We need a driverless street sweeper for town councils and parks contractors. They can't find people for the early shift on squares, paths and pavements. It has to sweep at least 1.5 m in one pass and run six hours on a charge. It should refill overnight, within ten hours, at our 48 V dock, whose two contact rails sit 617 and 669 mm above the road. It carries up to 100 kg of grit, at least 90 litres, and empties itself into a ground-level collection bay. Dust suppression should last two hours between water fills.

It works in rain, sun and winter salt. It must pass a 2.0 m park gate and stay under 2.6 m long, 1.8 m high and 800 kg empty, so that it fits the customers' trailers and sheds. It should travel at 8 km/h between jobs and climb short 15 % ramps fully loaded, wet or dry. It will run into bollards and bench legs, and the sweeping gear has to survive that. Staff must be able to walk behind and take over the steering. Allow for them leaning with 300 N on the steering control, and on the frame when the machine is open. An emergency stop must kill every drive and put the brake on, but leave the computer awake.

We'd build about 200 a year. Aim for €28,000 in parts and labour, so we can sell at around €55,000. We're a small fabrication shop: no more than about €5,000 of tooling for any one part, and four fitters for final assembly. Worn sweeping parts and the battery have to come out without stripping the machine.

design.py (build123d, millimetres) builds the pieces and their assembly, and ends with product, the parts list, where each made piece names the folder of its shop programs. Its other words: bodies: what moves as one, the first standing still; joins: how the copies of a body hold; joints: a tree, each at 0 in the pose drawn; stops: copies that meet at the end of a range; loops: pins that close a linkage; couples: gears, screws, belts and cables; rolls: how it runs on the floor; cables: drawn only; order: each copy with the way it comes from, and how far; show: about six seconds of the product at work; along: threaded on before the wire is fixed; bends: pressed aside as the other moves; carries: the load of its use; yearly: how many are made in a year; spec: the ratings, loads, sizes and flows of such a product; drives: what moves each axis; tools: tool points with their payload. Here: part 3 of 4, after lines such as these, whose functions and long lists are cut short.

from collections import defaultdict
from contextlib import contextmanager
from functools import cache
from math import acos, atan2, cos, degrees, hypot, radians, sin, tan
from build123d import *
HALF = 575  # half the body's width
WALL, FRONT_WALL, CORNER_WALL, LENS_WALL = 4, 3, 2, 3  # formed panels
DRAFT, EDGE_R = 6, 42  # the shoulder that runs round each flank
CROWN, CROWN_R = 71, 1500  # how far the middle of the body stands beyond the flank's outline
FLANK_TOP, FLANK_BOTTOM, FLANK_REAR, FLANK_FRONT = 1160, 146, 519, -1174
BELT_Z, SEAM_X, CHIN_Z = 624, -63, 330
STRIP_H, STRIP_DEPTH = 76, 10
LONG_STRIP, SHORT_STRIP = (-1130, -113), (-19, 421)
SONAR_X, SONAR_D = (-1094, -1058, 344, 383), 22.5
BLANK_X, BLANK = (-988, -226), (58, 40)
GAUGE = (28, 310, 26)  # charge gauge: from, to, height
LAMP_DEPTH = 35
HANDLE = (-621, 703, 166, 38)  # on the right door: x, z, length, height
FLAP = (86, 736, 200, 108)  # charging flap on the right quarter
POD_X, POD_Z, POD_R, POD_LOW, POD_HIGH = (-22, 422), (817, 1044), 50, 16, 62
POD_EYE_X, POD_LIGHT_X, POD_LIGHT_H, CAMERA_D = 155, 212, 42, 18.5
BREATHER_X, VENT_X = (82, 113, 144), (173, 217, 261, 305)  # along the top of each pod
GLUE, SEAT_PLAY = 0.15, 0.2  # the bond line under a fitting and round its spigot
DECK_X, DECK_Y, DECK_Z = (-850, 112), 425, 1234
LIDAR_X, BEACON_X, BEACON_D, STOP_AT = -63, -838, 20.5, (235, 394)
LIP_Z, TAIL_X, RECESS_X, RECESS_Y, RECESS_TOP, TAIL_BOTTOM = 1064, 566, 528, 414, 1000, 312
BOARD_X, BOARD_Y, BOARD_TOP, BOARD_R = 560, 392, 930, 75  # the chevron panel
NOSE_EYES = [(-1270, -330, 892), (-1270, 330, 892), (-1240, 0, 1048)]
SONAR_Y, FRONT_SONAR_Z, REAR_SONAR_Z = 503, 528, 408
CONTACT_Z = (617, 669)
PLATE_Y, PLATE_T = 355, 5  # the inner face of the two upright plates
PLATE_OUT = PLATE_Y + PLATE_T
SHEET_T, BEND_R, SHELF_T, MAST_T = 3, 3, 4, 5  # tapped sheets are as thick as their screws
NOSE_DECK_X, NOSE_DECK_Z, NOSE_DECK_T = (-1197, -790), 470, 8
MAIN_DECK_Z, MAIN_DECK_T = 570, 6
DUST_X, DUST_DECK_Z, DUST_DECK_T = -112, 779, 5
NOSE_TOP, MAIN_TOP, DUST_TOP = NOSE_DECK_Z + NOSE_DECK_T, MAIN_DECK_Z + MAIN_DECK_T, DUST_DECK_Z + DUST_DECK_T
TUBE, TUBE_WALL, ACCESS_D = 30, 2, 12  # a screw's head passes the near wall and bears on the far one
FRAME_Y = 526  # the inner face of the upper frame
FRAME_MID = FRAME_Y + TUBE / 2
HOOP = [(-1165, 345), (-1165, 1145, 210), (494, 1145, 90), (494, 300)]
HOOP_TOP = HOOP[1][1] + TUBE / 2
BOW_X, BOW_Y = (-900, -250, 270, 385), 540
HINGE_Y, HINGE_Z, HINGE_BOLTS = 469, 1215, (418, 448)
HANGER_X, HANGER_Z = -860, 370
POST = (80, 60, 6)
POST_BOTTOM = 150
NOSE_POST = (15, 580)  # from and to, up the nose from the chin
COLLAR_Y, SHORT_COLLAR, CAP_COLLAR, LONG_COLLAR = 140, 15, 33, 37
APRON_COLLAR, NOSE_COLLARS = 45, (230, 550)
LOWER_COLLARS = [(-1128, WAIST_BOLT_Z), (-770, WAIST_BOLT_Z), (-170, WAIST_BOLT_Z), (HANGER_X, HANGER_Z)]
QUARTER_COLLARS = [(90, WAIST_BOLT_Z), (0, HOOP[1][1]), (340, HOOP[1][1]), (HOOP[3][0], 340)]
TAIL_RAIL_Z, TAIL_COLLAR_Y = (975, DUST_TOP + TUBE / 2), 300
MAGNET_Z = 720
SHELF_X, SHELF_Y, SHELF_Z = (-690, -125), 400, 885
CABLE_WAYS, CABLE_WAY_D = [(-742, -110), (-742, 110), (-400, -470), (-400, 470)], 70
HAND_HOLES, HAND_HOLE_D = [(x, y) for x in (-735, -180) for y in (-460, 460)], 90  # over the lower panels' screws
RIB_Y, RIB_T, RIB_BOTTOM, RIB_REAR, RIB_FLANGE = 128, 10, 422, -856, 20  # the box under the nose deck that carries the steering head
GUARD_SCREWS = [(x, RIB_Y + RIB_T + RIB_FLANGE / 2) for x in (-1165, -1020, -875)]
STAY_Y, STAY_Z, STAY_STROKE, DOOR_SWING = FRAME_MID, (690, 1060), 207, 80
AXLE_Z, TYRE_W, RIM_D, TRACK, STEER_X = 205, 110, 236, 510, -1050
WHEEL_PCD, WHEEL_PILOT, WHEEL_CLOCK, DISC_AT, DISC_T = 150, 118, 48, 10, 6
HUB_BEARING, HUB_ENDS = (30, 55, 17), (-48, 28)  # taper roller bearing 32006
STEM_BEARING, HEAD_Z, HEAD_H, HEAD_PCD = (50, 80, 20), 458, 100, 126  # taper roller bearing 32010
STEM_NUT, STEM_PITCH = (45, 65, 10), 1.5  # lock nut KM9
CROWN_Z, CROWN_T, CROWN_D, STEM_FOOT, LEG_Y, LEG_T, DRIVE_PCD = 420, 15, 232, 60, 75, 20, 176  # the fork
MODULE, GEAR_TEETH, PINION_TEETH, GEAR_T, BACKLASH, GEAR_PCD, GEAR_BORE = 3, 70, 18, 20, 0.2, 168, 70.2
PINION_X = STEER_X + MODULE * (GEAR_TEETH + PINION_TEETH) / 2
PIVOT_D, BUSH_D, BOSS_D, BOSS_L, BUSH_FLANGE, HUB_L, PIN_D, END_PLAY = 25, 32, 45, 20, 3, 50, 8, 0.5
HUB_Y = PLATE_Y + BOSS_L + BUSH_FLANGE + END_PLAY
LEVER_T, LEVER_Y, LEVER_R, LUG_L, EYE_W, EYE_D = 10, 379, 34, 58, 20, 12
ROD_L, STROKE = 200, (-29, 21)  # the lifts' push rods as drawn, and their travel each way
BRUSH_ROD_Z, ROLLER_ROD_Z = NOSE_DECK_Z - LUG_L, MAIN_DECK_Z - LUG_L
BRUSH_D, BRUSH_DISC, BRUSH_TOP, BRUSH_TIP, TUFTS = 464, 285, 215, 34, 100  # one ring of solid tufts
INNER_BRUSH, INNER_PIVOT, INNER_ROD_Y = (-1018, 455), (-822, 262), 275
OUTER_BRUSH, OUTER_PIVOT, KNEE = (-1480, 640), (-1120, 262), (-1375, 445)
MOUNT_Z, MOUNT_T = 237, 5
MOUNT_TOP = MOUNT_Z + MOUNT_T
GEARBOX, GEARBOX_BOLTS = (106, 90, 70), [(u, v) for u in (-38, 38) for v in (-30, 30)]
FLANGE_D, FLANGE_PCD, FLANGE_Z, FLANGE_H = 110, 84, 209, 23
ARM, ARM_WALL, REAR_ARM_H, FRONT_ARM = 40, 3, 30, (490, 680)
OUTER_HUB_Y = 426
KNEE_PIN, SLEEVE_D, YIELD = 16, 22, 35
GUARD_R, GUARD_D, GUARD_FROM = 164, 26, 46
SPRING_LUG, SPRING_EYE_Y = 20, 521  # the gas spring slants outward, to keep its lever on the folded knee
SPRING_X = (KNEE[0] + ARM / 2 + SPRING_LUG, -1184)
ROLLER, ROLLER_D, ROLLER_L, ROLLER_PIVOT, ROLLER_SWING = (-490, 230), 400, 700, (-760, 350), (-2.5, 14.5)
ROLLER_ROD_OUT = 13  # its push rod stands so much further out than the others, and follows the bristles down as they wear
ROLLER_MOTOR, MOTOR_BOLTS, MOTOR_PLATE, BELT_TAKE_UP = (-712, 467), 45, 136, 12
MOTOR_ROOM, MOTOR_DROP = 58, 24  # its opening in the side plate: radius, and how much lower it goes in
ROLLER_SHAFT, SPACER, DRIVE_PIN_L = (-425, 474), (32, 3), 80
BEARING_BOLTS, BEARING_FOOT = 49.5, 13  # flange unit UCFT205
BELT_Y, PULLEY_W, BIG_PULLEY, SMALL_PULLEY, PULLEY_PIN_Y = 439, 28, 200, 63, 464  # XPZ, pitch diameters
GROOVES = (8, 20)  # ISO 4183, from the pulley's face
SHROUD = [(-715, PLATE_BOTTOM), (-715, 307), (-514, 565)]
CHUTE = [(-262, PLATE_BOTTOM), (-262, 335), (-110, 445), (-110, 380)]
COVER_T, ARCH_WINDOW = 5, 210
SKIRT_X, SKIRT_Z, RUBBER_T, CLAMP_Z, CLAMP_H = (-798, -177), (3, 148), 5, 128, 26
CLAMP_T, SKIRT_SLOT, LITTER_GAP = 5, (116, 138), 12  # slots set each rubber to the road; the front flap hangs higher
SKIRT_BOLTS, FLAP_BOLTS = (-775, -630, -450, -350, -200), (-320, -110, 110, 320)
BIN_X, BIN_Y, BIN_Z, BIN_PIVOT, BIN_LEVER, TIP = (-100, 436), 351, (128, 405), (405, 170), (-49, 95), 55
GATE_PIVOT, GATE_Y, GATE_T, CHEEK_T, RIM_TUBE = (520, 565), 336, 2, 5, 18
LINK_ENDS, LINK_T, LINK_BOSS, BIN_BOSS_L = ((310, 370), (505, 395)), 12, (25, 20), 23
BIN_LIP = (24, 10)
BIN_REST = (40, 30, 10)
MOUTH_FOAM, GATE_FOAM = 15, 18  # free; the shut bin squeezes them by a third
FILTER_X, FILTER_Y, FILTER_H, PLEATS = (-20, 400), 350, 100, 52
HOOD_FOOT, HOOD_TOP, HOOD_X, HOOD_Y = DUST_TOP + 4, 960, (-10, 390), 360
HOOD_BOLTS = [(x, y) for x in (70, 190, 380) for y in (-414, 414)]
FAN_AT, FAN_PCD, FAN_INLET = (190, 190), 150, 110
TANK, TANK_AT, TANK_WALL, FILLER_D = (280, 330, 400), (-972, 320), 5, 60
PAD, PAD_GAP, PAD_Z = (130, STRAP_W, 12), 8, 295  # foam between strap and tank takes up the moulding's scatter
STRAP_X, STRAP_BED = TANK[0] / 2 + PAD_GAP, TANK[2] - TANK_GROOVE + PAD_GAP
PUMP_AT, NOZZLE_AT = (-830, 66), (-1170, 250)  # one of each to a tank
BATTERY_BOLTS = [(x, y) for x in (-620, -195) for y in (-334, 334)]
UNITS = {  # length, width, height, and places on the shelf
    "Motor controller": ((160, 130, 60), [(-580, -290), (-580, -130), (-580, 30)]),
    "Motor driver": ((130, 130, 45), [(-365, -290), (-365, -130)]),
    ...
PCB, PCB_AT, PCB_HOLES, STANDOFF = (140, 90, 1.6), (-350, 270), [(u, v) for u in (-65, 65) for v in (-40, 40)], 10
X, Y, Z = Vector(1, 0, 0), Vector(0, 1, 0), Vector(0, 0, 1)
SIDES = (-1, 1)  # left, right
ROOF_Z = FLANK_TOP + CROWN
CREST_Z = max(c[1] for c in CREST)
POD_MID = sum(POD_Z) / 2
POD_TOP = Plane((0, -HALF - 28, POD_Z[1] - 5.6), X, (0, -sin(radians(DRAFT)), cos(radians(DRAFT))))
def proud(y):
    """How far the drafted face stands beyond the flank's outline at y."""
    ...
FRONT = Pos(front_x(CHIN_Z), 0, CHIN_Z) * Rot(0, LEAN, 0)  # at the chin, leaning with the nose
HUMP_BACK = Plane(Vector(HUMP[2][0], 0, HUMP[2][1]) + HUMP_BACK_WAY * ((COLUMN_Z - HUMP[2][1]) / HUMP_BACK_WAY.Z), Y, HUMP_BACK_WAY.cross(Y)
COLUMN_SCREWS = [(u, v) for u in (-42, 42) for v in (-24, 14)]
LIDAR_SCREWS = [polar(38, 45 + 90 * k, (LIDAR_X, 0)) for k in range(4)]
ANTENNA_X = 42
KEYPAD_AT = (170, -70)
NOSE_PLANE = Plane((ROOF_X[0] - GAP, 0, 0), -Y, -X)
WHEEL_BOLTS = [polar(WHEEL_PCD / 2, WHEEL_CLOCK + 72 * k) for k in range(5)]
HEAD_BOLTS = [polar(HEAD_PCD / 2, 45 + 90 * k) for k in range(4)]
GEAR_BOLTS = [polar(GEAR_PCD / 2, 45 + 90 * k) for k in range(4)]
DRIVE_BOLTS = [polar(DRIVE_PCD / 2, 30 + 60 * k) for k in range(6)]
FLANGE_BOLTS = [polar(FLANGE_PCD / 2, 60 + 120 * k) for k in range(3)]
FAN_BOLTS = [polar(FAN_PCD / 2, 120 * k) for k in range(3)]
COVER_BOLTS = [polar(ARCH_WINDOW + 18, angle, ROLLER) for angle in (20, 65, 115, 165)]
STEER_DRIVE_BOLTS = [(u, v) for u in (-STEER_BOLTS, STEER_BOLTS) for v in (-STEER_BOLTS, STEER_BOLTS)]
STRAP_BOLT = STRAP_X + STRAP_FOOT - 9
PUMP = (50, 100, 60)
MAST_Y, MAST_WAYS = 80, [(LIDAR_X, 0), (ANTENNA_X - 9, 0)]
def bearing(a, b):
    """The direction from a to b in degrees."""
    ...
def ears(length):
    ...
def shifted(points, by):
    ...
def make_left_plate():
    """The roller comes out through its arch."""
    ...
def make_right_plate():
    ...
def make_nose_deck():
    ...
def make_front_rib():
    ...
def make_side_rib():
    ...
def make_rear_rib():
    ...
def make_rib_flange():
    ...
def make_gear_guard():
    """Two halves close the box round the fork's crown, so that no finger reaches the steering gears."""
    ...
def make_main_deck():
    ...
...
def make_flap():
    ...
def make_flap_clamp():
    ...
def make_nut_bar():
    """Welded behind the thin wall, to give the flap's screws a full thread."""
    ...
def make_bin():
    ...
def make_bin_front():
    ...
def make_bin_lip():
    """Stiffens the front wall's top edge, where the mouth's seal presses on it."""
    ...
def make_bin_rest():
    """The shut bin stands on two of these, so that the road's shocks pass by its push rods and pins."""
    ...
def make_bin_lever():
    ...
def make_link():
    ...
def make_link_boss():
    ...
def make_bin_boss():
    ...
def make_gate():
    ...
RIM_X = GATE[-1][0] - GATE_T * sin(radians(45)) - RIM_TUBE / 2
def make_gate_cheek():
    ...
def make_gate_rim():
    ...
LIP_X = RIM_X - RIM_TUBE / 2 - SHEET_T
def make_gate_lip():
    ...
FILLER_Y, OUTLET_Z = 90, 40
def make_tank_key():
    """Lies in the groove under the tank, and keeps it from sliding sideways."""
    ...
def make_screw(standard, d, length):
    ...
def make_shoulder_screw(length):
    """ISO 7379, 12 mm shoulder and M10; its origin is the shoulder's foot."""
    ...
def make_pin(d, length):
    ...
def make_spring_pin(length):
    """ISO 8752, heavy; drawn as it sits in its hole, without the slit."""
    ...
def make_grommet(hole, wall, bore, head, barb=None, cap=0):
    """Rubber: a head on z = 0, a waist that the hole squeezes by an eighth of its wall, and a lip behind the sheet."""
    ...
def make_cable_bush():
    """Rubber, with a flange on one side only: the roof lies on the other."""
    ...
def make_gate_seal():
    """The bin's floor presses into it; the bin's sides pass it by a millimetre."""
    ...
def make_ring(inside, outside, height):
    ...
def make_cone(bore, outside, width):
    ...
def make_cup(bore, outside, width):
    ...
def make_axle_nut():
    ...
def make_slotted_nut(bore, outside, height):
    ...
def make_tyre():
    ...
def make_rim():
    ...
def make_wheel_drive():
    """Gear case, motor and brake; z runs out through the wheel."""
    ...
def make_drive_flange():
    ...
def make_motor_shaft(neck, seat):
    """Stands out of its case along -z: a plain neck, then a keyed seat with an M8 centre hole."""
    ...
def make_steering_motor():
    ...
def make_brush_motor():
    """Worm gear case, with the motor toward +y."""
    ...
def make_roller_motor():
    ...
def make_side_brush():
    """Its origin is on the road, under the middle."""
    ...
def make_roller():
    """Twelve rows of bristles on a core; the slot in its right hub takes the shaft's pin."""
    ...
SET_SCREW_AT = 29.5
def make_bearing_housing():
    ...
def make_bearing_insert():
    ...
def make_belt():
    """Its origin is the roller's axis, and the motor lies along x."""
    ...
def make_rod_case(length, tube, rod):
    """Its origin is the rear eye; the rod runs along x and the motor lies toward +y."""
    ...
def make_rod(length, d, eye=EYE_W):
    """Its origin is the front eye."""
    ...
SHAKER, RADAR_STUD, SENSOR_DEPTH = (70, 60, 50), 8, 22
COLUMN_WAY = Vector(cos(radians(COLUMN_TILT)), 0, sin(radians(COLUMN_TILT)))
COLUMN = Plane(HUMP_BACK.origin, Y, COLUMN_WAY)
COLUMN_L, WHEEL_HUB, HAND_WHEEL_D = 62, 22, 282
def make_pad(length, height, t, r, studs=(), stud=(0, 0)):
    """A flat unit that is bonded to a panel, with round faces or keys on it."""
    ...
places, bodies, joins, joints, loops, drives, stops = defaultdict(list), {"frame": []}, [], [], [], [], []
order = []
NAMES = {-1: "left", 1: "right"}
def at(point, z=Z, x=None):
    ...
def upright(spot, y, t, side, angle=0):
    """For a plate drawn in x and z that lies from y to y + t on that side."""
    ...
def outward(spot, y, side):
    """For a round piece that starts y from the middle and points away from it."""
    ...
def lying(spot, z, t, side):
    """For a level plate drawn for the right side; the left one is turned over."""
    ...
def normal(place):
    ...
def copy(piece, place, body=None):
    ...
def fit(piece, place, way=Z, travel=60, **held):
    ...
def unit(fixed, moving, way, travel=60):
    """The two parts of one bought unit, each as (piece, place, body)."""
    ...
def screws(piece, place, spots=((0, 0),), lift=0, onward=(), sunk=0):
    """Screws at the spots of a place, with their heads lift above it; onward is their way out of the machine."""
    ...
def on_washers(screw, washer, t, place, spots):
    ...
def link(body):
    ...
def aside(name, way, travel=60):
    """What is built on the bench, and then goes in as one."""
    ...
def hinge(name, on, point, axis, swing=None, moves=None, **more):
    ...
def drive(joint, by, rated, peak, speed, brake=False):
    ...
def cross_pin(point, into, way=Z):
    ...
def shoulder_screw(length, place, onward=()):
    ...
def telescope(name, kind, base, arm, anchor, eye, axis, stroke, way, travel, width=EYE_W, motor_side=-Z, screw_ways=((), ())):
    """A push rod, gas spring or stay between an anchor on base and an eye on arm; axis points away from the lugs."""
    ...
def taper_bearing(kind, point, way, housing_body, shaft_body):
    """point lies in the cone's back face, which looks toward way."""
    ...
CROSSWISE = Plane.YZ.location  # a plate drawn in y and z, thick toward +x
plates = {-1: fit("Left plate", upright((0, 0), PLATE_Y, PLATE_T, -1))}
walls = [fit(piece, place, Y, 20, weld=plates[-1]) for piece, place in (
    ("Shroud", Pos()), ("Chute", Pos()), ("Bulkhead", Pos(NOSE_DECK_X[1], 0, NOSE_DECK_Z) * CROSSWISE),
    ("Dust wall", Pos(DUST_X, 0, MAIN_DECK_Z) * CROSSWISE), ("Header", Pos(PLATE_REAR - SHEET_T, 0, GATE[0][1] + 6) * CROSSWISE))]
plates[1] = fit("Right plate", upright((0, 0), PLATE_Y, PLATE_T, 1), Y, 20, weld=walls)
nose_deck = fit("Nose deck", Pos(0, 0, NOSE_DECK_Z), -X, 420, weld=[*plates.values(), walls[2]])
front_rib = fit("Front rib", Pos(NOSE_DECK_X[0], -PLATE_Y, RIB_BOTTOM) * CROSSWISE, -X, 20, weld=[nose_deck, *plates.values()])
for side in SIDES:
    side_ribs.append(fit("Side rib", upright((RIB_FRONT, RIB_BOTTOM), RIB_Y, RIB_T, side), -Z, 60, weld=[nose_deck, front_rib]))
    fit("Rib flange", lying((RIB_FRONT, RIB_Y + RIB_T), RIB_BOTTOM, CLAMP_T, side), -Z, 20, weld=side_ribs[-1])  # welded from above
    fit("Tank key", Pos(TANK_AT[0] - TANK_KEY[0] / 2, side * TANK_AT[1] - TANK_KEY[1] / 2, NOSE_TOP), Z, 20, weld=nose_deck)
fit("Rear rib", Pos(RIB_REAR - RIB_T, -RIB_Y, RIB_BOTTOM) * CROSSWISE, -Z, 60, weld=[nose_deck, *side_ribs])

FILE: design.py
FLAP_FACES = [at((x, 0, 0), way, Y * way.X) for x, way in ((SHROUD[0][0] - SHEET_T, -X), (CHUTE[0][0] + SHEET_T, X))]
for face, wall in zip(FLAP_FACES, walls):
    fit("Nut bar", face * Pos(0, 0, -SHEET_T - CLAMP_T), -Z, 40, weld=wall)
main_deck = fit("Main deck", Pos(0, 0, MAIN_DECK_Z), Z, 230, weld=plates.values())
dust_deck = fit("Dust deck", Pos(0, 0, DUST_DECK_Z), Z, 20, weld=[*plates.values(), walls[3]])
shelf = fit("Shelf", Pos(), Z, 230, weld=main_deck)
bosses, hoops, bin_rests = [], {}, []
CHEEK_BOSS_Y = (OUTER_HUB_Y - END_PLAY - BUSH_FLANGE - BOSS_L, OUTER_HUB_Y + HUB_L + END_PLAY + BUSH_FLANGE + BOSS_L)
OUTER_LEVER_Y = KNEE[1] + ARM / 2
OUTER_ANCHOR, INNER_ANCHOR = (OUTER_PIVOT[0] + ROD_L, BRUSH_ROD_Z), (INNER_PIVOT[0] - ROD_L, BRUSH_ROD_Z)
ROLLER_ANCHOR = (ROLLER_PIVOT[0] + ROD_L + ROLLER_ROD_OUT, ROLLER_ROD_Z)
BIN_EYE = (BIN_PIVOT[0] + BIN_LEVER[0], BIN_PIVOT[1] + BIN_LEVER[1])
BIN_ANCHOR = (POST[0] / 2 + LUG_L, BIN_EYE[1])
STAY_X = SEAM_X - TUBE / 2 - LINK_BOSS[1]
INNER_LEVER_Y = INNER_ROD_Y + HUB_L / 2 - LEVER_T - 1
for side in SIDES:
    out = side * Y
    for spot in (INNER_PIVOT, ROLLER_PIVOT, BIN_PIVOT, GATE_PIVOT):
        bosses.append((fit("Boss", outward(spot, PLATE_Y, side), out, 25, weld=plates[side]), outward(spot, PLATE_Y, side)))
    bin_rests.append(fit("Bin rest", lying((BIN_X[0], PLATE_Y - BIN_REST[1]), BIN_Z[0] - BIN_REST[2], BIN_REST[2], side), -Z, 20, weld=plates[side]))
    post = fit("Axle post", Pos(0, side * (PLATE_OUT + POST[1] / 2), POST_BOTTOM), out, 200, weld=[plates[side], dust_deck])
    fit("Stub axle", outward((0, AXLE_Z), TRACK, side), out, 20, weld=post)
    fit("Lug", upright((POST[0] / 2, BIN_EYE[1]), LEVER_Y, LEVER_T, side, -90), out, 200, weld=post)
    fit("Lug", upright((OUTER_ANCHOR[0], NOSE_DECK_Z), OUTER_LEVER_Y, LEVER_T, side, 180), -Z, 400, weld=nose_deck)
    for y, cheek_y, facing in ((CHEEK_BOSS_Y[0], CHEEK_BOSS_Y[0], 1), (CHEEK_BOSS_Y[1], CHEEK_BOSS_Y[1] - LEVER_T, -1)):
        with aside(f"{NAMES[side]} cheek {facing}", -Z, 400):
            cheek = fit("Cheek", upright(OUTER_PIVOT, cheek_y, LEVER_T, side), weld=nose_deck)
            seat = at((OUTER_PIVOT[0], side * y, OUTER_PIVOT[1]), out * facing)
            bosses.append((fit("Boss", seat, out * facing, 25, weld=cheek), seat))
    hoops[side] = fit(NAMES[side].title() + " hoop", Pos(0, side * FRAME_MID, 0), out, 20, weld=[nose_deck, dust_deck])
    waist = fit(NAMES[side].title() + " waist rail", at((WAIST_FROM, side * FRAME_MID, WAIST_Z), X, Y), out, 40, weld=[hoops[side], main_deck])
    door_post = fit("Door post", Pos(SEAM_X, side * FRAME_MID, MAIN_TOP), out, 40, weld=[waist, hoops[side], dust_deck])
    fit("Link boss", at((STAY_X, side * STAY_Y, STAY_Z[0]), X), out, 40, weld=door_post)
    fit("Hanger", Pos(HANGER_X, side * FRAME_MID, HANGER_Z - 20) * Rot(0, 0, 180 * (side > 0)), out, 40, weld=[waist, nose_deck])
    fit("Nose post", FRONT * Pos(FRONT_WALL + LONG_COLLAR + TUBE / 2 - CROWN, side * COLLAR_Y, NOSE_POST[0]), -X, 20, weld=nose_deck)  # the weld runs on down the front rib
fit("Lug", upright((INNER_ANCHOR[0], NOSE_DECK_Z), INNER_LEVER_Y, LEVER_T, -1, 180), -Z, 400, weld=nose_deck)
fit("Lug", upright((ROLLER_ANCHOR[0], MAIN_DECK_Z), LEVER_Y, LEVER_T, -1, 180), -Z, 480, weld=main_deck)
bows = [fit("Bow", at((x, -BOW_Y, HOOP_TOP + TUBE / 2), Y), Z, 20, weld=hoops.values()) for x in BOW_X]
TAIL_RAIL_X = (RECESS_X - WALL - SHORT_COLLAR - TUBE / 2, BOARD_X - WALL - LONG_COLLAR - TUBE / 2)
for x, z in zip(TAIL_RAIL_X, TAIL_RAIL_Z):
    fit("Tail rail", at((x, -FRAME_Y, z), Y), X, 60, weld=hoops.values())
mast = fit("Mast", Pos(), Z, 20, weld=bows[1:3])
for boss, seat in bosses:
    fit("Bush", seat, normal(seat), 24, press=boss)
for spot in CABLE_WAYS:
    fit("Deck grommet", Pos(*spot, MAIN_TOP), Z, 20, snap=main_deck)
for seat in (*[at((*spot, CREST_Z - WALL - MAST_T), -Z) for spot in MAST_WAYS], HUMP_BACK.offset(-WALL - MAST_T).location * Rot(180, 0, 0)):
    fit("Cable bush", seat, normal(seat), 10, glue=mast)

# Steering and traction.
STEER = Pos(STEER_X, 0, 0)
with aside("steering head", -Z, 400):
    head = fit("Steering head", STEER * Pos(0, 0, HEAD_Z))
    for z, way in ((HEAD_Z, -Z), (HEAD_Z + HEAD_H, Z)):
        cup, _ = taper_bearing("Stem bearing", (STEER_X, 0, z), way, "frame", "steering")
        joins.append([cup, head, "press"])
screws("Screw M10x20", STEER, HEAD_BOLTS, NOSE_TOP)
PINION_TOP = CROWN_Z + CROWN_T + GEAR_T + 1


def shaft_end(place):
    """Washer and screw that hold a hub on a keyed shaft; place lies on the hub's face and points away from it."""
    fit("Wide washer M8", place, normal(place), 10)
    screws("Screw M8x16", place, lift=2)


steering_motor = unit(("Steering motor", Pos(PINION_X, 0, NOSE_TOP), "frame"), ("Steering motor shaft", Pos(PINION_X, 0, NOSE_TOP) * Rot(0, 0, 180 / PINION_TEETH), "pinion"), Z, 200)
screws("Screw M8x20", Pos(PINION_X, 0, NOSE_TOP), STEER_DRIVE_BOLTS, 10)
with link("pinion"):
    pinion = fit("Pinion", Pos(PINION_X, 0, PINION_TOP - GEAR_T) * Rot(0, 0, 180 / PINION_TEETH), -Z, 40)
    shaft_end(at((PINION_X, 0, PINION_TOP - GEAR_T), -Z))


def wheel(name, place):
    with link(name):
        tyre = unit(("Tyre", place), ("Rim", place), normal(place), 120)[0]
        screws("Wheel bolt M12x20", place, WHEEL_BOLTS, DISC_AT + DISC_T)
    return [name, tyre]


FRONT_WHEEL = outward((STEER_X, AXLE_Z), 0, -1)
with link("steering"):
    with aside("fork", -Z, 400):
        crown = fit("Fork crown", STEER * Pos(0, 0, CROWN_Z))
        fit("Stem", STEER * Pos(0, 0, CROWN_Z), Z, 20, weld=crown)
        fit("Fork leg", upright((STEER_X, AXLE_Z), LEG_Y, LEG_T, 1), -Z, 20, weld=crown)
        gear = fit("Steering gear", STEER * Pos(0, 0, CROWN_Z + CROWN_T), Z, 150)
        screws("Screw M8x35", STEER, GEAR_BOLTS, CROWN_Z + CROWN_T + GEAR_T)
        wheel_drive = unit(("Wheel drive", FRONT_WHEEL), ("Wheel drive flange", FRONT_WHEEL, "front wheel"), -Y, 300)
        screws("Screw M10x35", FRONT_WHEEL * Rot(180, 0, 0), DRIVE_BOLTS, LEG_Y + LEG_T)
        wheels = [wheel("front wheel", FRONT_WHEEL)]
    fit("Stem nut", STEER * Pos(0, 0, HEAD_Z + HEAD_H), Z, 20)
for side in SIDES:
    fit("Gear guard", lying((0, 0), RIB_BOTTOM - SHEET_T, SHEET_T, side), [-Z * 8, side * Y * 60, -Z * 25, side * Y * 130])
    screws("Button screw M5x8", at((0, 0, RIB_BOTTOM - SHEET_T), -Z), [(x, -side * y) for x, y in GUARD_SCREWS], onward=[side * Y * 80])
hinge("steering", "frame", (STEER_X, 0, HEAD_Z), Z, (-90, 90))
hinge("pinion", "frame", (PINION_X, 0, PINION_TOP), Z)
hinge("front wheel", "steering", (STEER_X, 0, AXLE_Z), -Y)
drive("steering", steering_motor, 135, 400, 150)  # 400 W, 1.27 N m at 3,000 rpm, through 30:1 and 70:18
drive("front wheel", wheel_drive, 170, 480, 690, True)  # 2,200 W, 7 N m at 3,000 rpm, through 26:1
for side in SIDES:
    name, place = NAMES[side] + " wheel", outward((0, AXLE_Z), TRACK, side)
    with aside(name + " hub", side * Y, 120), link(name):
        hub = fit("Wheel hub", place)
        for z, way in ((HUB_ENDS[0], -side * Y), (HUB_ENDS[1], side * Y)):
            cup, _ = taper_bearing("Hub bearing", (0, side * (TRACK + z), AXLE_Z), way, name, "frame")
            joins.append([cup, hub, "press"])
    fit("Axle washer", place * Pos(0, 0, HUB_ENDS[1]), side * Y, 35)
    fit("Axle nut", place * Pos(0, 0, HUB_ENDS[1] + 3), side * Y, 35)
    wheels.append(wheel(name, place))
    hinge(name, "frame", (0, side * TRACK, AXLE_Z), -Y)


def hub_lever(piece, spot, y, side, hub_y=HUB_Y):
    """A lever welded on its hub."""
    hub = fit("Hub", upright(spot, hub_y, HUB_L, side))
    return hub, fit(piece, upright(spot, y, LEVER_T, side), side * Y, 60, weld=hub)


def hub_pin(spot, side, hub, shaft_copy, hub_y=HUB_Y):
    cross_pin((spot[0], side * (hub_y + HUB_L / 2), spot[1]), [hub, shaft_copy])


def roller_bearing(y, side):
    place = at((ROLLER[0], side * y, ROLLER[1]), side * Y, Vector(cos(radians(ARM_ANGLE)), 0, sin(radians(ARM_ANGLE))))
    unit(("Roller bearing", place), ("Roller bearing insert", at((ROLLER[0], side * (y + 2), ROLLER[1]), side * Y, -Z), "roller"), side * Y, 20)
    screws("Screw M10x25", place, [(u * BEARING_BOLTS, 0) for u in SIDES], BEARING_FOOT)


# The roller broom.
ARM_OUT = LEVER_Y + LEVER_T
with link("roller lift"):
    cross_shaft = fit("Cross shaft", upright(ROLLER_PIVOT, 0, 0, 1), Y, 900)
    with aside("drive arm", [Y * 60, -Z * MOTOR_DROP, Y * 340]):
        hub, _ = hub_lever("Drive arm", ROLLER_PIVOT, LEVER_Y, 1)
        roller_bearing(ARM_OUT, 1)
        motor_place = upright(ROLLER_MOTOR, LEVER_Y, 0, 1)
        roller_motor = unit(("Roller motor", motor_place), ("Roller motor shaft", motor_place, "roller motor"), -Y, 80)
        on_washers("Screw M8x25", "Wide washer M8", 2, outward(ROLLER_MOTOR, ARM_OUT, 1), MOTOR_HOLES)
    hub_pin(ROLLER_PIVOT, 1, hub, cross_shaft)
with link("roller"):
    with aside("roller", -Y, 1100):
        roller_shaft = fit("Roller shaft", at((ROLLER[0], 0, ROLLER[1]), Y))
        fit("Drive pin", Pos(ROLLER[0], ROLLER_L / 2 - 5, ROLLER[1] - DRIVE_PIN_L / 2), Z, 90, press=roller_shaft)
        fit("Roller", at((ROLLER[0], 0, ROLLER[1]), Y), -Y, 800)
        fit("Roller spacer", outward(ROLLER, ROLLER_L / 2, -1), -Y, 90)
    big_pulley = fit("Roller pulley", outward(ROLLER, BELT_Y - PULLEY_W / 2, 1), Y, 200)
    cross_pin((ROLLER[0], PULLEY_PIN_Y, ROLLER[1]), [big_pulley, roller_shaft])
with link("roller motor"):
    small_pulley = fit("Motor pulley", upright(ROLLER_MOTOR, BELT_Y - PULLEY_W / 2, PULLEY_W, 1), Y, 200)
    shaft_end(outward(ROLLER_MOTOR, BELT_Y + PULLEY_W / 2, 1))
belts = [copy("Belt", upright(ROLLER, BELT_Y - PULLEY_W / 2 + middle, 0, 1, BELT_ANGLE), "roller lift") for middle in GROOVES]
order.extend({"put": [belt], "in_place": "wound"} for belt in belts)

fit("Roller cover", upright((0, 0), PLATE_OUT, COVER_T, -1), [-Y * 70, -Z * 500])
screws("Button screw M5x10", upright((0, 0), PLATE_OUT + COVER_T, 0, -1), COVER_BOLTS)
with link("roller lift"):
    with aside("idler arm", [-Y * 55, -Z * 600]):
        hub, _ = hub_lever("Idler arm", ROLLER_PIVOT, LEVER_Y, -1)
        roller_bearing(ARM_OUT, -1)
    hub_pin(ROLLER_PIVOT, -1, hub, cross_shaft)
with link("roller"):
    for side in SIDES:
        fit("Set screw", at((ROLLER[0], side * (ARM_OUT + 2 + SET_SCREW_AT), ROLLER[1] - PIVOT_D / 2), -Z), -Z, 20)
rod = telescope("roller lift", "Lift", "frame", "roller lift", (ROLLER_ANCHOR[0], -ARM_OUT, ROLLER_ROD_Z), (ROLLER_PIVOT[0], -ARM_OUT, ROLLER_ROD_Z), -Y, [s - ROLLER_ROD_OUT for s in STROKE], -Y, 60, screw_ways=[[-Y * 20, -Z * 30, -Y * 170]] * 2)
hinge("roller lift", "frame", (ROLLER_PIVOT[0], 0, ROLLER_PIVOT[1]), Y, ROLLER_SWING)  # new bristles meet the road at 6.4
hinge("roller", "roller lift", (ROLLER[0], 0, ROLLER[1]), Y)
hinge("roller motor", "roller lift", (ROLLER_MOTOR[0], BELT_Y, ROLLER_MOTOR[1]), Y)
drive("roller lift", rod, 240, 240, 5, True)  # 1.5 kN at 15 mm/s on a lever of 162
drive("roller", roller_motor, 29, 70, 2830)  # 1,500 W at 1,500 rpm, through 200:63; the bristles sweep forward and throw over the top
for side, y in ((-1, PLATE_OUT + COVER_T), (1, PLATE_OUT)):
    fit("Skirt", upright((0, 0), y, RUBBER_T, side), -Z, 150)
    fit("Skirt clamp", upright((0, 0), y + RUBBER_T, CLAMP_T, side), -Z, 150)
    screws("Button screw M5x16", outward((0, CLAMP_Z), y + RUBBER_T + CLAMP_T, side), [(x, 0) for x in SKIRT_BOLTS])
for face, raised in zip(FLAP_FACES, (LITTER_GAP, 0)):
    fit("Flap", face * Pos(0, raised), -Z, 165)
    fit("Flap clamp", face * Pos(0, 0, RUBBER_T), -Z, 150)
    screws("Button screw M5x20", face, [(y, CLAMP_Z) for y in FLAP_BOLTS], RUBBER_T + CLAMP_T)

# The hopper: two push rods tip the bin, and two links swing its gate out.
mouth_seal = fit("Mouth seal", Pos(CHUTE[-1][0], 0, BIN_Z[1] - 12) * CROSSWISE, X, 700, glue=walls[1])
LINK_BOSS_Y = BIN_Y - SHEET_T - BIN_BOSS_L
GATE_HUB_Y = PLATE_Y - END_PLAY - HUB_L
with link("hopper"):
    with aside("bin", X, 700):
        trough = fit("Bin", Pos())
        bin_front = fit("Bin front", Pos(BIN_X[0] + BIN_LIP[1], 0, 0) * CROSSWISE, -X, 20, weld=trough)
        bin_lip = fit("Bin lip", Pos(BIN_X[0], SHEET_T - BIN_Y, BIN_Z[1] - BIN_LIP[0]) * CROSSWISE, -X, 20, weld=bin_front)
        bin_hubs = {side: fit("Hub", upright(BIN_PIVOT, BIN_HUB_Y, HUB_L, side), Z, 300, weld=trough) for side in SIDES}
        for side in SIDES:
            fit("Bin boss", outward(LINK_ENDS[0], LINK_BOSS_Y, side), Z, 60, weld=trough)
    for side in SIDES:
        with aside(NAMES[side] + " crank", side * Y, 250):
            hub, _ = hub_lever("Bin lever", BIN_PIVOT, LEVER_Y, side)
            bin_shaft = fit("Bin shaft", outward(BIN_PIVOT, 0, side), side * Y, 140)
            hub_pin(BIN_PIVOT, side, hub, bin_shaft)
        hub_pin(BIN_PIVOT, side, bin_hubs[side], bin_shaft, BIN_HUB_Y)
for side in SIDES:
    rod = telescope(NAMES[side] + " tip", "Tip", "frame", "hopper", (BIN_ANCHOR[0], side * ARM_OUT, BIN_EYE[1]), (BIN_EYE[0], side * ARM_OUT, BIN_EYE[1]), side * Y, (-1, 99), side * Y, 25, motor_side=Z, screw_ways=([-side * Y * 1.6, Z * 170], []))
hinge("hopper", "frame", (BIN_PIVOT[0], 0, BIN_PIVOT[1]), Y, (0, TIP))
stops.append({"joint": "hopper", "at": 0, "between": [trough, bin_rests[0]]})
drive("hopper", rod, 570, 570, 5.4, True)  # two rods of 3 kN at 10 mm/s on levers of 95; "by" names one of them
with link("gate"):
    with aside("gate", X, 200):
        gate, cheeks, gate_hubs = fit("Gate", Pos()), [], {}
        for side in SIDES:
            cheeks.append(fit("Gate cheek", upright((0, 0), GATE_Y, CHEEK_T, side), side * Y, 20, weld=gate))
            gate_hubs[side] = fit("Hub", upright(GATE_PIVOT, GATE_HUB_Y, HUB_L, side), side * Y, 60, weld=cheeks[-1])
            fit("Link boss", outward(LINK_ENDS[1], LINK_BOSS_Y, side), side * Y, 30, weld=cheeks[-1])
        rim = fit("Gate rim", Pos(RIM_X, 0, 0), -X, 20, weld=cheeks)
        lip = fit("Gate lip", Pos(LIP_X, 0, 0) * CROSSWISE, -X, 20, weld=rim)
        gate_seal = fit("Gate seal", Pos(LIP_X - GATE_FOAM, 0, 0) * CROSSWISE, -X, 20, glue=lip)
        for side in SIDES:
            with link(NAMES[side] + " link"):
                fit("Link", upright(LINK_ENDS[0], LINK_BOSS_Y - LINK_T - 0.1, LINK_T, side, bearing(*LINK_ENDS)), -X, 100)
            shoulder_screw(LINK_T, at((LINK_ENDS[1][0], side * LINK_BOSS_Y, LINK_ENDS[1][1]), -side * Y))
    for side in SIDES:
        hub_pin(GATE_PIVOT, side, gate_hubs[side], fit("Pivot shaft", outward(GATE_PIVOT, GATE_HUB_Y + HUB_L / 2, side), side * Y, 110), GATE_HUB_Y)
hinge("gate", "frame", (GATE_PIVOT[0], 0, GATE_PIVOT[1]), -Y, (0, 66.5))
for side in SIDES:
    ends = [(x, side * LINK_BOSS_Y, z) for x, z in LINK_ENDS]
    with link("hopper"):
        shoulder_screw(LINK_T, at(ends[0], -side * Y))
    hinge(NAMES[side] + " link", "hopper", ends[0], Y)
    loops.append({"between": [NAMES[side] + " link", "gate"], "at": list(ends[1]), "axis": list(Y)})


def side_brush(name, on, spot, side):
    """Gearmotor, flange and brush on their mounting plate."""
    axis = Pos(spot[0], side * spot[1], 0) * Rot(0, 0, 180 * (side > 0))
    motor = unit(("Brush motor", axis * Pos(0, 0, MOUNT_TOP)), ("Brush motor shaft", axis * Pos(0, 0, MOUNT_TOP), name), Z, 100)
    screws("Button screw M8x16", axis * Pos(0, 0, MOUNT_Z) * Rot(180, 0, 0), GEARBOX_BOLTS)
    with link(name):
        fit("Brush flange", axis * Pos(0, 0, FLANGE_Z), -Z, 30)
        shaft_end(axis * Pos(0, 0, FLANGE_Z) * Rot(180, 0, 0))
        fit("Side brush", axis, -Z, 60)
        screws("Screw M6x16", axis * Pos(0, 0, FLANGE_Z - 8) * Rot(180, 0, 0), FLANGE_BOLTS)
    hinge(name, on, (spot[0], side * spot[1], BRUSH_TOP), side * Z)  # its leading edge sweeps inward
    drive(name, motor, 12, 30, 480)  # 140 W through a 25:1 worm


# The inner brushes share one lift; each outrigger has its own, and a knee that gives way.
with link("inner lift"):
    with aside("inner lever", -Z, 400):
        lever_hub, _ = hub_lever("Inner lever", INNER_PIVOT, INNER_LEVER_Y, -1, INNER_ROD_Y - HUB_L / 2)
    cross_shaft = fit("Cross shaft", upright(INNER_PIVOT, 0, 0, 1), Y, 900)
    hub_pin(INNER_PIVOT, -1, lever_hub, cross_shaft, INNER_ROD_Y - HUB_L / 2)
    for side in SIDES:
        with aside(NAMES[side] + " inner arm", side * Y, 400):
            hub, arm = hub_lever("Inner arm", INNER_PIVOT, HUB_Y + HUB_L - LEVER_T - 1, side)
            fit("Inner mount", Pos(INNER_BRUSH[0], side * INNER_BRUSH[1], MOUNT_Z), -Z, 30, weld=arm)
            side_brush(NAMES[side] + " inner brush", "inner lift", INNER_BRUSH, side)
        hub_pin(INNER_PIVOT, side, hub, cross_shaft)
rod = telescope("inner lift", "Lift", "frame", "inner lift", (INNER_ANCHOR[0], -INNER_LEVER_Y, BRUSH_ROD_Z), (INNER_PIVOT[0], -INNER_LEVER_Y, BRUSH_ROD_Z), Y, STROKE, [Y * 60, -Z * 15], 0, screw_ways=([], [Y * 60, -X * 60]))
hinge("inner lift", "frame", (INNER_PIVOT[0], 0, INNER_PIVOT[1]), Y, (-11, 1))  # new bristles meet the road at -4.4
drive("inner lift", rod, 225, 225, 5.7, True)  # 1.5 kN at 15 mm/s on a lever of 150
SPRING_ANCHOR_Y, SPRING_Z = OUTER_LEVER_Y + LEVER_T + SPRING_LUG, OUTER_PIVOT[1] - 7
for side in SIDES:
    lift, knee, out = NAMES[side] + " outrigger", NAMES[side] + " knee", side * Y
    knee_at = Vector(KNEE[0], side * KNEE[1], MOUNT_Z)
    with link(lift):
        with aside(lift, -X, 300):
            hub, plate = hub_lever("Outer lever", OUTER_PIVOT, OUTER_LEVER_Y, side, OUTER_HUB_Y)
            rear_arm = fit("Rear arm", at((KNEE[0] - ARM / 2, side * KNEE[1], OUTER_PIVOT[1]), X, Y), -out, 50, weld=plate)
            fit("Spring lug", lying((SPRING_X[1], OUTER_LEVER_Y + LEVER_T), SPRING_Z - LEVER_T, LEVER_T, side), out, 20, weld=plate)
            fit("Knee sleeve", Pos(knee_at) * Pos(0, 0, MOUNT_T + 0.2), Z, 45, press=rear_arm)
            with link(knee):
                with aside(knee, -X, 100):
                    guard = fit("Guard plate", lying(KNEE, MOUNT_Z, MOUNT_T, side))
                    front_arm = fit("Front arm", outward((KNEE[0], OUTER_PIVOT[1]), FRONT_ARM[0], side), Z, 20, weld=guard)
                    upper = fit("Knee plate", lying(KNEE, MOUNT_TOP + ARM, MOUNT_T, side), Z, 20, weld=front_arm)
                    fit("Gusset", upright((KNEE[0], MOUNT_TOP), FRONT_ARM[1], MOUNT_T, side), Z, 80, weld=[guard, front_arm])
                    fit("Spring lug", Pos(KNEE[0] + ARM / 2, side * SPRING_EYE_Y, SPRING_Z - LEVER_T) * Rot(0, 0, -90), X, 20, weld=front_arm)
                    fit("Guard ring", lying(OUTER_BRUSH, MOUNT_Z - GUARD_D / 2, 0, side) * Rot(0, 0, GUARD_FROM), -Z, 20, weld=guard)
                    side_brush(NAMES[side] + " outer brush", knee, OUTER_BRUSH, side)
                fit("Knee pin", Pos(knee_at), Z, 55, press=upper)
                stop_pins = [fit("Stop pin", Pos(knee_at) * Pos(u, side * v, 0), Z, 55, press=[guard, upper]) for u, v in STOP_PINS]
            spring = telescope(knee + " spring", "Gas spring", lift, knee, (SPRING_X[1], side * SPRING_ANCHOR_Y, SPRING_Z), (SPRING_X[0], side * SPRING_EYE_Y, SPRING_Z), Z, (-39, 1), Z, 40, 12)
        hub_pin(OUTER_PIVOT, side, hub, fit("Pivot shaft", outward(OUTER_PIVOT, OUTER_HUB_Y + HUB_L / 2, side), out, 110), OUTER_HUB_Y)
    rod = telescope(lift, "Lift", "frame", lift, (OUTER_ANCHOR[0], side * OUTER_LEVER_Y, BRUSH_ROD_Z), (OUTER_PIVOT[0], side * OUTER_LEVER_Y, BRUSH_ROD_Z), -out, STROKE, [-out * 16, -Z * 10], 0, screw_ways=[[-out * 92, -Z * 25]] * 2)
    hinge(lift, "frame", (OUTER_PIVOT[0], side * KNEE[1], OUTER_PIVOT[1]), Y, (-7, 5))  # new bristles meet the road at -3.2
    hinge(knee, lift, knee_at, side * -Z, (0, YIELD), holds_by=spring)
    stops += [{"joint": knee, "at": angle, "between": [pin, rear_arm]} for angle, pin in zip((0, YIELD), stop_pins)]
    drive(lift, rod, 225, 225, 5.7, True)

# Air and water. The fans draw from the roller's chamber, over the bin and through the filter; their clean air cools the electrics and leaves behind the nose.
with aside("filter box", [Z * 5, X * 25, Y * 1000]):
    fit("Filter", Pos(0, 0, DUST_TOP))
    fit("Shaker", Pos(FAN_AT[0], 0, DUST_TOP + FILTER_H), Z, 20)
    screws("Screw M4x12", Pos(FAN_AT[0], 0, DUST_TOP + FILTER_H + 4), ears(SHAKER[0]))
    with aside("hood", Z, 160):
        hood = fit("Filter hood", Pos())
        fit("Hood grommet", Pos(FAN_AT[0], 0, HOOD_TOP), Z, 15, snap=hood)
        for side in SIDES:
            fit("Fan", Pos(FAN_AT[0], side * FAN_AT[1], HOOD_TOP), Z, 20)
            on_washers("Screw M5x12", "Wide washer M5", 1.2, Pos(FAN_AT[0], side * FAN_AT[1], HOOD_TOP - WALL) * Rot(180, 0, 0), FAN_BOLTS)
on_washers("Button screw M5x16", "Wide washer M5", 1.2, Pos(0, 0, HOOD_FOOT + WALL), HOOD_BOLTS)
for side in SIDES:
    fit("Nozzle", Pos(NOZZLE_AT[0], side * NOZZLE_AT[1], NOSE_TOP), Z, 65)
    seat = Pos(TANK_AT[0], side * TANK_AT[1], NOSE_TOP) * Rot(0, 0, 180 * (side < 0))
    with aside(NAMES[side] + " tank", [Z * 110, side * Y * 500]):
        tank = fit("Tank", seat)
        fit("Filler cap", seat * Pos(0, FILLER_Y, TANK[2]), Z, 20, snap=tank)
        fit("Tank outlet", seat * at((0, -TANK[1] / 2, OUTLET_Z), -Y), normal(seat * Rot(90, 0, 0)), 20, snap=tank)
        with aside(NAMES[side] + " strap", Z, 420):
            strap = fit("Tank strap", seat)
            for pad in (at((0, 0, STRAP_BED), -Z), *[at((u * STRAP_X, 0, PAD_Z), -u * X, Z) for u in SIDES]):
                fit("Strap pad", seat * pad, normal(seat * pad), 10, glue=strap)
    screws("Button screw M6x10", seat, [(u * STRAP_BOLT, 0) for u in SIDES], 2)
    seat = Pos(PUMP_AT[0], side * PUMP_AT[1], NOSE_TOP) * Rot(0, 0, 90)
    fit("Pump", seat, Z, 20)
    screws("Screw M4x12", seat, ears(PUMP[1]), 4)

# Battery, controllers and board.
fit("Battery", Pos(0, 0, MAIN_TOP), [Z * 5, -Y * 950])
for spot in BATTERY_BOLTS:
    screws("Screw M6x12", Pos(*spot, MAIN_TOP + 5))
for spot in HAND_HOLES:
    fit("Blind grommet", Pos(*spot, MAIN_TOP), Z, 20, snap=main_deck)
for piece, (size, spots) in UNITS.items():
    for spot in spots:
        fit(piece, Pos(*spot, SHELF_Z), Z, 20)
        screws("Screw M4x8", Pos(*spot, SHELF_Z + 4), ears(size[0]))
for spot in shifted(PCB_HOLES, PCB_AT):
    fit("Pillar", Pos(*spot, SHELF_Z), Z, 10)
fit("Control board", Pos(*PCB_AT, SHELF_Z + STANDOFF), Z, 20)
screws("Button screw M3x6", Pos(*PCB_AT, SHELF_Z + STANDOFF + PCB[2]), PCB_HOLES)


# The skin: each panel takes its fittings and bonded collars on the bench, and is screwed to the frame from inside.
def collars(panel, height, points, inward):
    """Bonds the collars, and gives the places of their screws."""
    for point in points:
        fit({SHORT_COLLAR: "Short", CAP_COLLAR: "Cap", LONG_COLLAR: "Long"}[height] + " collar", at(point, inward), inward, 10, glue=panel)
    return [at(Vector(point) + inward * (height + TUBE), inward) for point in points]


def bolt_on(seats, *onward):
    for seat in seats:
        screws("Screw M6x12", seat, lift=TUBE_WALL - TUBE, onward=onward, sunk=TUBE - TUBE_WALL)


def bond(piece, place, panel, travel=20, line=0):
    return fit(piece, place * Pos(0, 0, line), normal(place), travel, glue=panel)


def on_flank(spot, y, side):
    """Faces outward, with x along the machine."""
    return outward(spot, y, side)


def on_front(y, up, out):
    return FRONT * at((-out, y, up), -X, -Y)


def flipped(z, side):
    """For a piece drawn on the left that is turned over for the right."""
    return Pos(0, 0, 2 * z) * Rot(180, 0, 0) if side > 0 else Pos()


def strip_sonars(strip_copy, strip_span, side, line=0):
    for x in SONAR_X:
        if strip_span[0] < x < strip_span[1]:
            bond("Sonar", on_flank((x, BELT_Z), STRIP_FLOOR, side), strip_copy, 30, line)


def corner_sonar(panel, place):
    bond("Corner sonar", place, panel)


STRIP_FLOOR = HALF - WALL - STRIP_DEPTH + 2
NOSE_IN = Plane(FRONT).x_dir
for side in SIDES:
    fit("Door magnet", outward((HOOP[0][0], MAGNET_Z), FRAME_Y + TUBE, side), side * Y, 10)
    bolt_on([at((HOOP[0][0], side * FRAME_Y, MAGNET_Z), -side * Y)])
with aside("apron", -X, 100):
    apron = fit("Apron", FRONT)
    seats = collars(apron, LONG_COLLAR, [on_front(side * COLLAR_Y, APRON_COLLAR, CROWN - FRONT_WALL).position for side in SIDES], NOSE_IN)
    fit("Bumper", FRONT, -NOSE_IN, 20, glue=apron)
    for side in SIDES:
        corner_sonar(apron, on_front(side * SONAR_Y, FRONT_SONAR_Z - CHIN_Z, proud(SONAR_Y)) * Rot(0, -side * DRAFT, 0))
bolt_on(seats)
with aside("nose", -X, 100):
    nose = fit("Nose", NOSE_PLANE.location)
    seats = collars(nose, LONG_COLLAR, [on_front(side * COLLAR_Y, up, CROWN - FRONT_WALL).position for side in SIDES for up in NOSE_COLLARS], NOSE_IN)
    for eye in NOSE_EYES:
        bond("Camera", at(eye, -X), nose, 30)
    bond("Charging contacts", on_front(0, sum(CONTACT_Z) / 2 - CHIN_Z - 2, CROWN), nose)
bolt_on(seats[0::2], X * 100, Z * 400)
bolt_on(seats[1::2], X * 100, Z * 80)
with aside("tail", X, 100):
    tail_panel = fit("Tail panel", Pos())
    chevrons = fit("Chevron panel", Pos(), -X, 60, glue=tail_panel)
    seats = collars(tail_panel, SHORT_COLLAR, [(RECESS_X - WALL, side * TAIL_COLLAR_Y, TAIL_RAIL_Z[0]) for side in SIDES], -X)
    seats += collars(chevrons, LONG_COLLAR, [(BOARD_X - WALL, side * TAIL_COLLAR_Y, TAIL_RAIL_Z[1]) for side in SIDES], -X)
    bond("Rear camera", at((TAIL_X, 0, LIP_Z - 16), X), tail_panel, 30)
bolt_on(seats[:2])
bolt_on(seats[2:], Z * 110, -X * 18, Z * 150, -X * 60)
with aside("rear cap", Z, 100):
    seats = collars(fit("Rear cap", Pos()), CAP_COLLAR, [(x, side * COLLAR_Y, ROOF_Z - 2 * WALL) for x in BOW_X[2:] for side in SIDES], -Z)
bolt_on(seats, -Z * 50)
with aside("roof", Z, 300):
    roof = fit("Roof", Pos())
    seats = collars(roof, LONG_COLLAR, [(BOW_X[0], side * COLLAR_Y, ROOF_Z - WALL) for side in SIDES], -Z)
    bond("Beacon", Pos(BEACON_X, 0, DECK_Z), roof, line=2 * GLUE)
    bond("Antenna", Pos(ANTENNA_X, 0, CREST_Z), roof)
    bond("Key pad", HUMP_BACK.location * Pos(*KEYPAD_AT), roof)
    for side in SIDES:
        seat = Pos(STOP_AT[0], side * STOP_AT[1], FLANK_TOP + proud(STOP_AT[1])) * Rot(-side * DRAFT, 0, 0)
        fit("Stop label", seat, normal(seat), 10)
        fit("Stop button", seat * Pos(0, 0, 1), normal(seat), 50)
        fit("Stop button nut", seat * Pos(0, 0, -WALL - 6), -normal(seat), 40)
bolt_on(seats, -Z * 50)
fit("Lidar", Pos(LIDAR_X, 0, CREST_Z), Z, 40)
screws("Screw M6x16", at((0, 0, CREST_Z - WALL - MAST_T), -Z), LIDAR_SCREWS, onward=[-Z * 380])
SENDER = Plane(COLUMN.origin + COLUMN_WAY * COLUMN_L, Y, -COLUMN_WAY).location
column = unit(("Column", Pos()), ("Column shaft", SENDER, "hand wheel"), HUMP_BACK.z_dir, 20)
screws("Screw M5x16", HUMP_BACK.location, COLUMN_SCREWS, 6)
with link("hand wheel"):
    fit("Hand wheel", COLUMN.offset(COLUMN_L + 1).location, COLUMN_WAY, 40)
    shaft_end(COLUMN.offset(COLUMN_L + 1 + WHEEL_HUB).location)
hinge("hand wheel", "frame", COLUMN.origin, COLUMN_WAY, holds_by=column)
door_hinges = {}
for side in SIDES:
    hand, out = NAMES[side].title(), side * Y
    for x in BOW_X[:2]:
        seat = Pos(x, side * HINGE_Y, HINGE_Z) * Rot(0, 0, 180 * (side < 0))
        door_hinges[side, x] = unit(("Hinge base", seat), ("Hinge leaf", seat, NAMES[side] + " door"), out, 150)
        bolt_on([at((x, side * y, HOOP_TOP), -Z) for y in HINGE_BOLTS], -Z * 50)
    with aside(NAMES[side] + " quarter", out, 200):
        quarter = fit(hand + " quarter", Pos())
        bond_line = Pos((X + out - Z) * (GLUE / 2))
        corner = fit(hand + " corner", bond_line, out, 120, glue=quarter)
        corner_sonar(corner, bond_line * at((FLANK_REAR + proud(SONAR_Y), side * SONAR_Y, REAR_SONAR_Z), X) * Rot(0, side * DRAFT, 0) * Pos(0, 0, CORNER_WALL + 1.2 * GLUE))
        short_strip = fit("Short strip", flipped(BELT_Z, side), -out, 30, glue=quarter)
        strip_sonars(short_strip, SHORT_STRIP, side, GLUE)
        bond("Charge gauge", on_flank((GAUGE[0], BELT_Z), STRIP_FLOOR, side), short_strip, line=GLUE)
        pod = fit(hand + " pod", Pos(), -out, 100, glue=quarter)
        fit("Pod lens", Pos((2 * X + out) * GLUE) * flipped(POD_MID, side), (X + out).normalized(), 60, glue=pod)
        for piece, row in (("Breather", BREATHER_X), ("Vent cap", VENT_X)):
            for x in row:
                bond(piece, Rot(0, 0, 180 * (side > 0)) * POD_TOP.location * Pos(-side * x, 0), pod, 10, 2 * GLUE)
        bond("Pod light", at(((POD_LIGHT_X + POD_X[1]) / 2 - 12, side * (HALF + POD_HIGH - WALL), POD_MID), -out), pod)
        bond("Camera", on_flank((POD_EYE_X, POD_MID), HALF + POD_HIGH, side), pod, 30, GLUE)
        if side > 0:
            bond("Charge port", at((FLAP[0], HALF, FLAP[1]), Y, -X), quarter, 45)
        seats = collars(quarter, SHORT_COLLAR, [(x, side * (HALF - WALL), z) for x, z in QUARTER_COLLARS], -out)
    bolt_on(seats[:1], -X * 450)
    bolt_on(seats[1:3], -Z * 60, -X * 600)
    bolt_on(seats[3:], -out * 62)
    with aside(NAMES[side] + " lower panel", out, 100):
        panel = fit(hand + " lower panel", Pos())
        long_strip = fit(hand + " long strip", Pos(-out * GLUE), -out, 20, glue=panel)
        strip_sonars(long_strip, LONG_STRIP, side)
        for x in BLANK_X:
            bond("Side radar", on_flank((x, BELT_Z), STRIP_FLOOR, side), long_strip)
        seats = collars(panel, SHORT_COLLAR, [(x, side * (HALF - WALL), z) for x, z in LOWER_COLLARS], -out)
    bolt_on(seats[:2])
    bolt_on(seats[2:3], -X * 190)
    bolt_on(seats[3:], X * 150)
for side in SIDES:
    hand, out = NAMES[side].title(), side * Y
    name = NAMES[side] + " door"
    with link(name), aside(name, out, 200):
        door = fit(hand + " door", Pos(), glue=[door_hinges[side, x][1] for x in BOW_X[:2]])
        fit("Lamp lens", upright((0, 0), HALF - LAMP_DEPTH, 3, side), out, 50, glue=door)
        fit("Door lamp", upright((0, 0), HALF - LAMP_DEPTH - WALL - 10, 10, side), -out, 20, glue=door)
        bond("Strike", at((HOOP[0][0], side * (HALF - WALL), MAGNET_Z), -out), door)
        fit("Stay lug", at((STAY_X, side * STAY_Y, STAY_Z[1]), X, out), -out, 20, glue=door)
        if side > 0:
            bond("Door handle", at((HANDLE[0], HALF, HANDLE[1]), Y, -X), door, line=GLUE)
    hinge(name, "frame", (BOW_X[0], side * HINGE_Y, HINGE_Z), side * X, (0, DOOR_SWING))
    door_joint = joints[-1]
    inward = -out * (STAY_Y - CABLE_WAYS[3][1])
    door_joint["holds_by"] = telescope(name + " stay", "Stay", "frame", name, *[(STAY_X, side * STAY_Y, z) for z in STAY_Z], -X, (0, STAY_STROKE), [-X * 296, inward], 0, 12, screw_ways=[[-X * 266, inward]] * 2)
    stops.append({"joint": name, "at": 0, "between": [f"Strike-{(side + 3) // 2}", f"Door magnet-{(side + 3) // 2}"]})


def copies(piece, part):
    return [place * part for place in places[piece]]


if __name__ == "__main__":
    assembly = Compound(children=[
        *copies("Left plate", make_left_plate()),  # Left plate
        *copies("Shroud", make_shroud()),  # Shroud
        *copies("Chute", make_chute()),  # Chute
        *copies("Bulkhead", make_bulkhead()),  # Bulkhead
        *copies("Dust wall", make_dust_wall()),  # Dust wall
        *copies("Header", make_header()),  # Header
        *copies("Right plate", make_right_plate()),  # Right plate
        *copies("Nose deck", make_nose_deck()),  # Nose deck
        *copies("Front rib", make_front_rib()),  # Front rib
        *copies("Side rib", make_side_rib()),  # Side rib
        *copies("Rib flange", make_rib_flange()),  # Rib flange
        *copies("Tank key", make_tank_key()),  # Tank key
        *copies("Rear rib", make_rear_rib()),  # Rear rib
        *copies("Nut bar", make_nut_bar()),  # Nut bar
        *copies("Main deck", make_main_deck()),  # Main deck
        *copies("Dust deck", make_dust_deck()),  # Dust deck
        *copies("Shelf", make_shelf()),  # Shelf
        *copies("Boss", make_boss()),  # Boss
        *copies("Bin rest", make_bin_rest()),  # Bin rest
        *copies("Axle post", make_axle_post()),  # Axle post
        *copies("Stub axle", make_stub_axle()),  # Stub axle
        *copies("Lug", make_lug()),  # Lug
        *copies("Cheek", make_cheek()),  # Cheek
        *copies("Left hoop", make_left_hoop()),  # Left hoop
        *copies("Left waist rail", make_left_waist_rail()),  # Left waist rail
        *copies("Door post", make_door_post()),  # Door post
        *copies("Link boss", make_link_boss()),  # Link boss
        *copies("Hanger", make_hanger()),  # Hanger
        *copies("Nose post", make_nose_post()),  # Nose post
        *copies("Right hoop", make_right_hoop()),  # Right hoop
        *copies("Right waist rail", make_right_waist_rail()),  # Right waist rail
        *copies("Bow", make_bow()),  # Bow
        *copies("Tail rail", make_tail_rail()),  # Tail rail
        *copies("Mast", make_mast()),  # Mast
        *copies("Bush", make_bush()),  # Bush
        *copies("Deck grommet", make_grommet(CABLE_WAY_D, MAIN_DECK_T, 62, 80)),  # Deck grommet
        *copies("Cable bush", make_cable_bush()),  # Cable bush
        *copies("Steering head", make_steering_head()),  # Steering head
        *copies("Stem bearing cup", make_cup(*STEM_BEARING)),  # Stem bearing cup
        *copies("Stem bearing cone", make_cone(*STEM_BEARING)),  # Stem bearing cone
        *copies("Screw M10x20", make_screw("ISO4762", 10, 20)),  # Screw M10x20
        *copies("Steering motor", make_steering_motor()),  # Steering motor

        *copies("Steering motor shaft", make_motor_shaft(NOSE_TOP - PINION_TOP, GEAR_T)),  # Steering motor shaft
        *copies("Screw M8x20", make_screw("ISO4762", 8, 20)),  # Screw M8x20
        *copies("Pinion", make_pinion()),  # Pinion
        *copies("Wide washer M8", make_ring(8.4, 24, 2)),  # Wide washer M8
        *copies("Screw M8x16", make_screw("ISO4762", 8, 16)),  # Screw M8x16
        *copies("Fork crown", make_fork_crown()),  # Fork crown
        *copies("Stem", make_stem()),  # Stem
        *copies("Fork leg", make_fork_leg()),  # Fork leg
        *copies("Steering gear", make_steering_gear()),  # Steering gear
        *copies("Screw M8x35", make_screw("ISO4762", 8, 35)),  # Screw M8x35
        *copies("Wheel drive", make_wheel_drive()),  # Wheel drive
        *copies("Wheel drive flange", make_drive_flange()),  # Wheel drive flange
        *copies("Screw M10x35", make_screw("ISO4762", 10, 35)),  # Screw M10x35
        *copies("Tyre", make_tyre()),  # Tyre
        *copies("Rim", make_rim()),  # Rim
        *copies("Wheel bolt M12x20", make_screw("ISO4017", 12, 20)),  # Wheel bolt M12x20
        *copies("Stem nut", make_slotted_nut(*STEM_NUT)),  # Stem nut
        *copies("Gear guard", make_gear_guard()),  # Gear guard
        *copies("Button screw M5x8", make_screw("ISO7380", 5, 8)),  # Button screw M5x8
        *copies("Wheel hub", make_wheel_hub()),  # Wheel hub
        *copies("Hub bearing cup", make_cup(*HUB_BEARING)),  # Hub bearing cup
        *copies("Hub bearing cone", make_cone(*HUB_BEARING)),  # Hub bearing cone
        *copies("Axle washer", make_ring(21, 37, 3)),  # Axle washer
        *copies("Axle nut", make_axle_nut()),  # Axle nut
        *copies("Cross shaft", make_cross_shaft()),  # Cross shaft
        *copies("Hub", make_hub()),  # Hub
        *copies("Drive arm", make_drive_arm()),  # Drive arm
        *copies("Roller bearing", make_bearing_housing()),  # Roller bearing
        *copies("Roller bearing insert", make_bearing_insert()),  # Roller bearing insert
        *copies("Screw M10x25", make_screw("ISO4762", 10, 25)),  # Screw M10x25
        *copies("Roller motor", make_roller_motor()),  # Roller motor
        *copies("Roller motor shaft", make_motor_shaft(BELT_Y - PULLEY_W / 2 - LEVER_Y, PULLEY_W)),  # Roller motor shaft
        *copies("Screw M8x25", make_screw("ISO4762", 8, 25)),  # Screw M8x25
        *copies("Cross pin", make_spring_pin(40)),  # Cross pin
        *copies("Drive pin", make_spring_pin(DRIVE_PIN_L)),  # Drive pin
        *copies("Roller shaft", make_roller_shaft()),  # Roller shaft
        *copies("Roller", make_roller()),  # Roller
        *copies("Roller spacer", make_roller_spacer()),  # Roller spacer
        *copies("Roller pulley", make_roller_pulley()),  # Roller pulley
        *copies("Motor pulley", make_motor_pulley()),  # Motor pulley
        *copies("Belt", make_belt()),  # Belt
        *copies("Roller cover", make_roller_cover()),  # Roller cover
        *copies("Button screw M5x10", make_screw("ISO7380", 5, 10)),  # Button screw M5x10
        *copies("Idler arm", make_idler_arm()),  # Idler arm
        *copies("Set screw", make_pin(6, 6)),  # Set screw
        *copies("Lift case", make_rod_case(150, 32, 18)),  # Lift case
        *copies("Lift rod", make_rod(128, 18)),  # Lift rod
        *copies("Shoulder screw 12x20", make_shoulder_screw(20)),  # Shoulder screw 12x20
        *copies("Skirt", make_skirt()),  # Skirt
        *copies("Skirt clamp", make_skirt_clamp()),  # Skirt clamp
        *copies("Button screw M5x16", make_screw("ISO7380", 5, 16)),  # Button screw M5x16
        *copies("Flap", make_flap()),  # Flap
        *copies("Flap clamp", make_flap_clamp()),  # Flap clamp
        *copies("Button screw M5x20", make_screw("ISO7380", 5, 20)),  # Button screw M5x20
        *copies("Mouth seal", make_pad(2 * BIN_Y - 10, 20, MOUTH_FOAM, 0)),  # Mouth seal
        *copies("Bin", make_bin()),  # Bin
        *copies("Bin front", make_bin_front()),  # Bin front
        *copies("Bin lip", make_bin_lip()),  # Bin lip
        *copies("Bin boss", make_bin_boss()),  # Bin boss
        *copies("Bin lever", make_bin_lever()),  # Bin lever
        *copies("Bin shaft", make_bin_shaft()),  # Bin shaft
        *copies("Tip case", make_rod_case(212, 44, 28)),  # Tip case
        *copies("Tip rod", make_rod(208, 28)),  # Tip rod
        *copies("Gate", make_gate()),  # Gate
        *copies("Gate cheek", make_gate_cheek()),  # Gate cheek
        *copies("Gate rim", make_gate_rim()),  # Gate rim
        *copies("Gate lip", make_gate_lip()),  # Gate lip
        *copies("Gate seal", make_gate_seal()),  # Gate seal
        *copies("Link", make_link()),  # Link
        *copies("Shoulder screw 12x12", make_shoulder_screw(12)),  # Shoulder screw 12x12
        *copies("Pivot shaft", make_pivot_shaft()),  # Pivot shaft
        *copies("Inner lever", make_inner_lever()),  # Inner lever
        *copies("Inner arm", make_inner_arm()),  # Inner arm
        *copies("Inner mount", make_inner_mount()),  # Inner mount
        *copies("Brush motor", make_brush_motor()),  # Brush motor
        *copies("Brush motor shaft", make_motor_shaft(MOUNT_TOP - FLANGE_Z - FLANGE_H, FLANGE_H)),  # Brush motor shaft
        *copies("Button screw M8x16", make_screw("ISO7380", 8, 16)),  # Button screw M8x16
        *copies("Brush flange", make_brush_flange()),  # Brush flange
        *copies("Side brush", make_side_brush()),  # Side brush
        *copies("Screw M6x16", make_screw("ISO4762", 6, 16)),  # Screw M6x16
        *copies("Outer lever", make_outer_lever()),  # Outer lever
        *copies("Rear arm", make_rear_arm()),  # Rear arm
        *copies("Knee sleeve", make_knee_sleeve()),  # Knee sleeve
        *copies("Guard plate", make_guard_plate()),  # Guard plate
        *copies("Front arm", make_front_arm()),  # Front arm
        *copies("Knee plate", make_knee_plate()),  # Knee plate
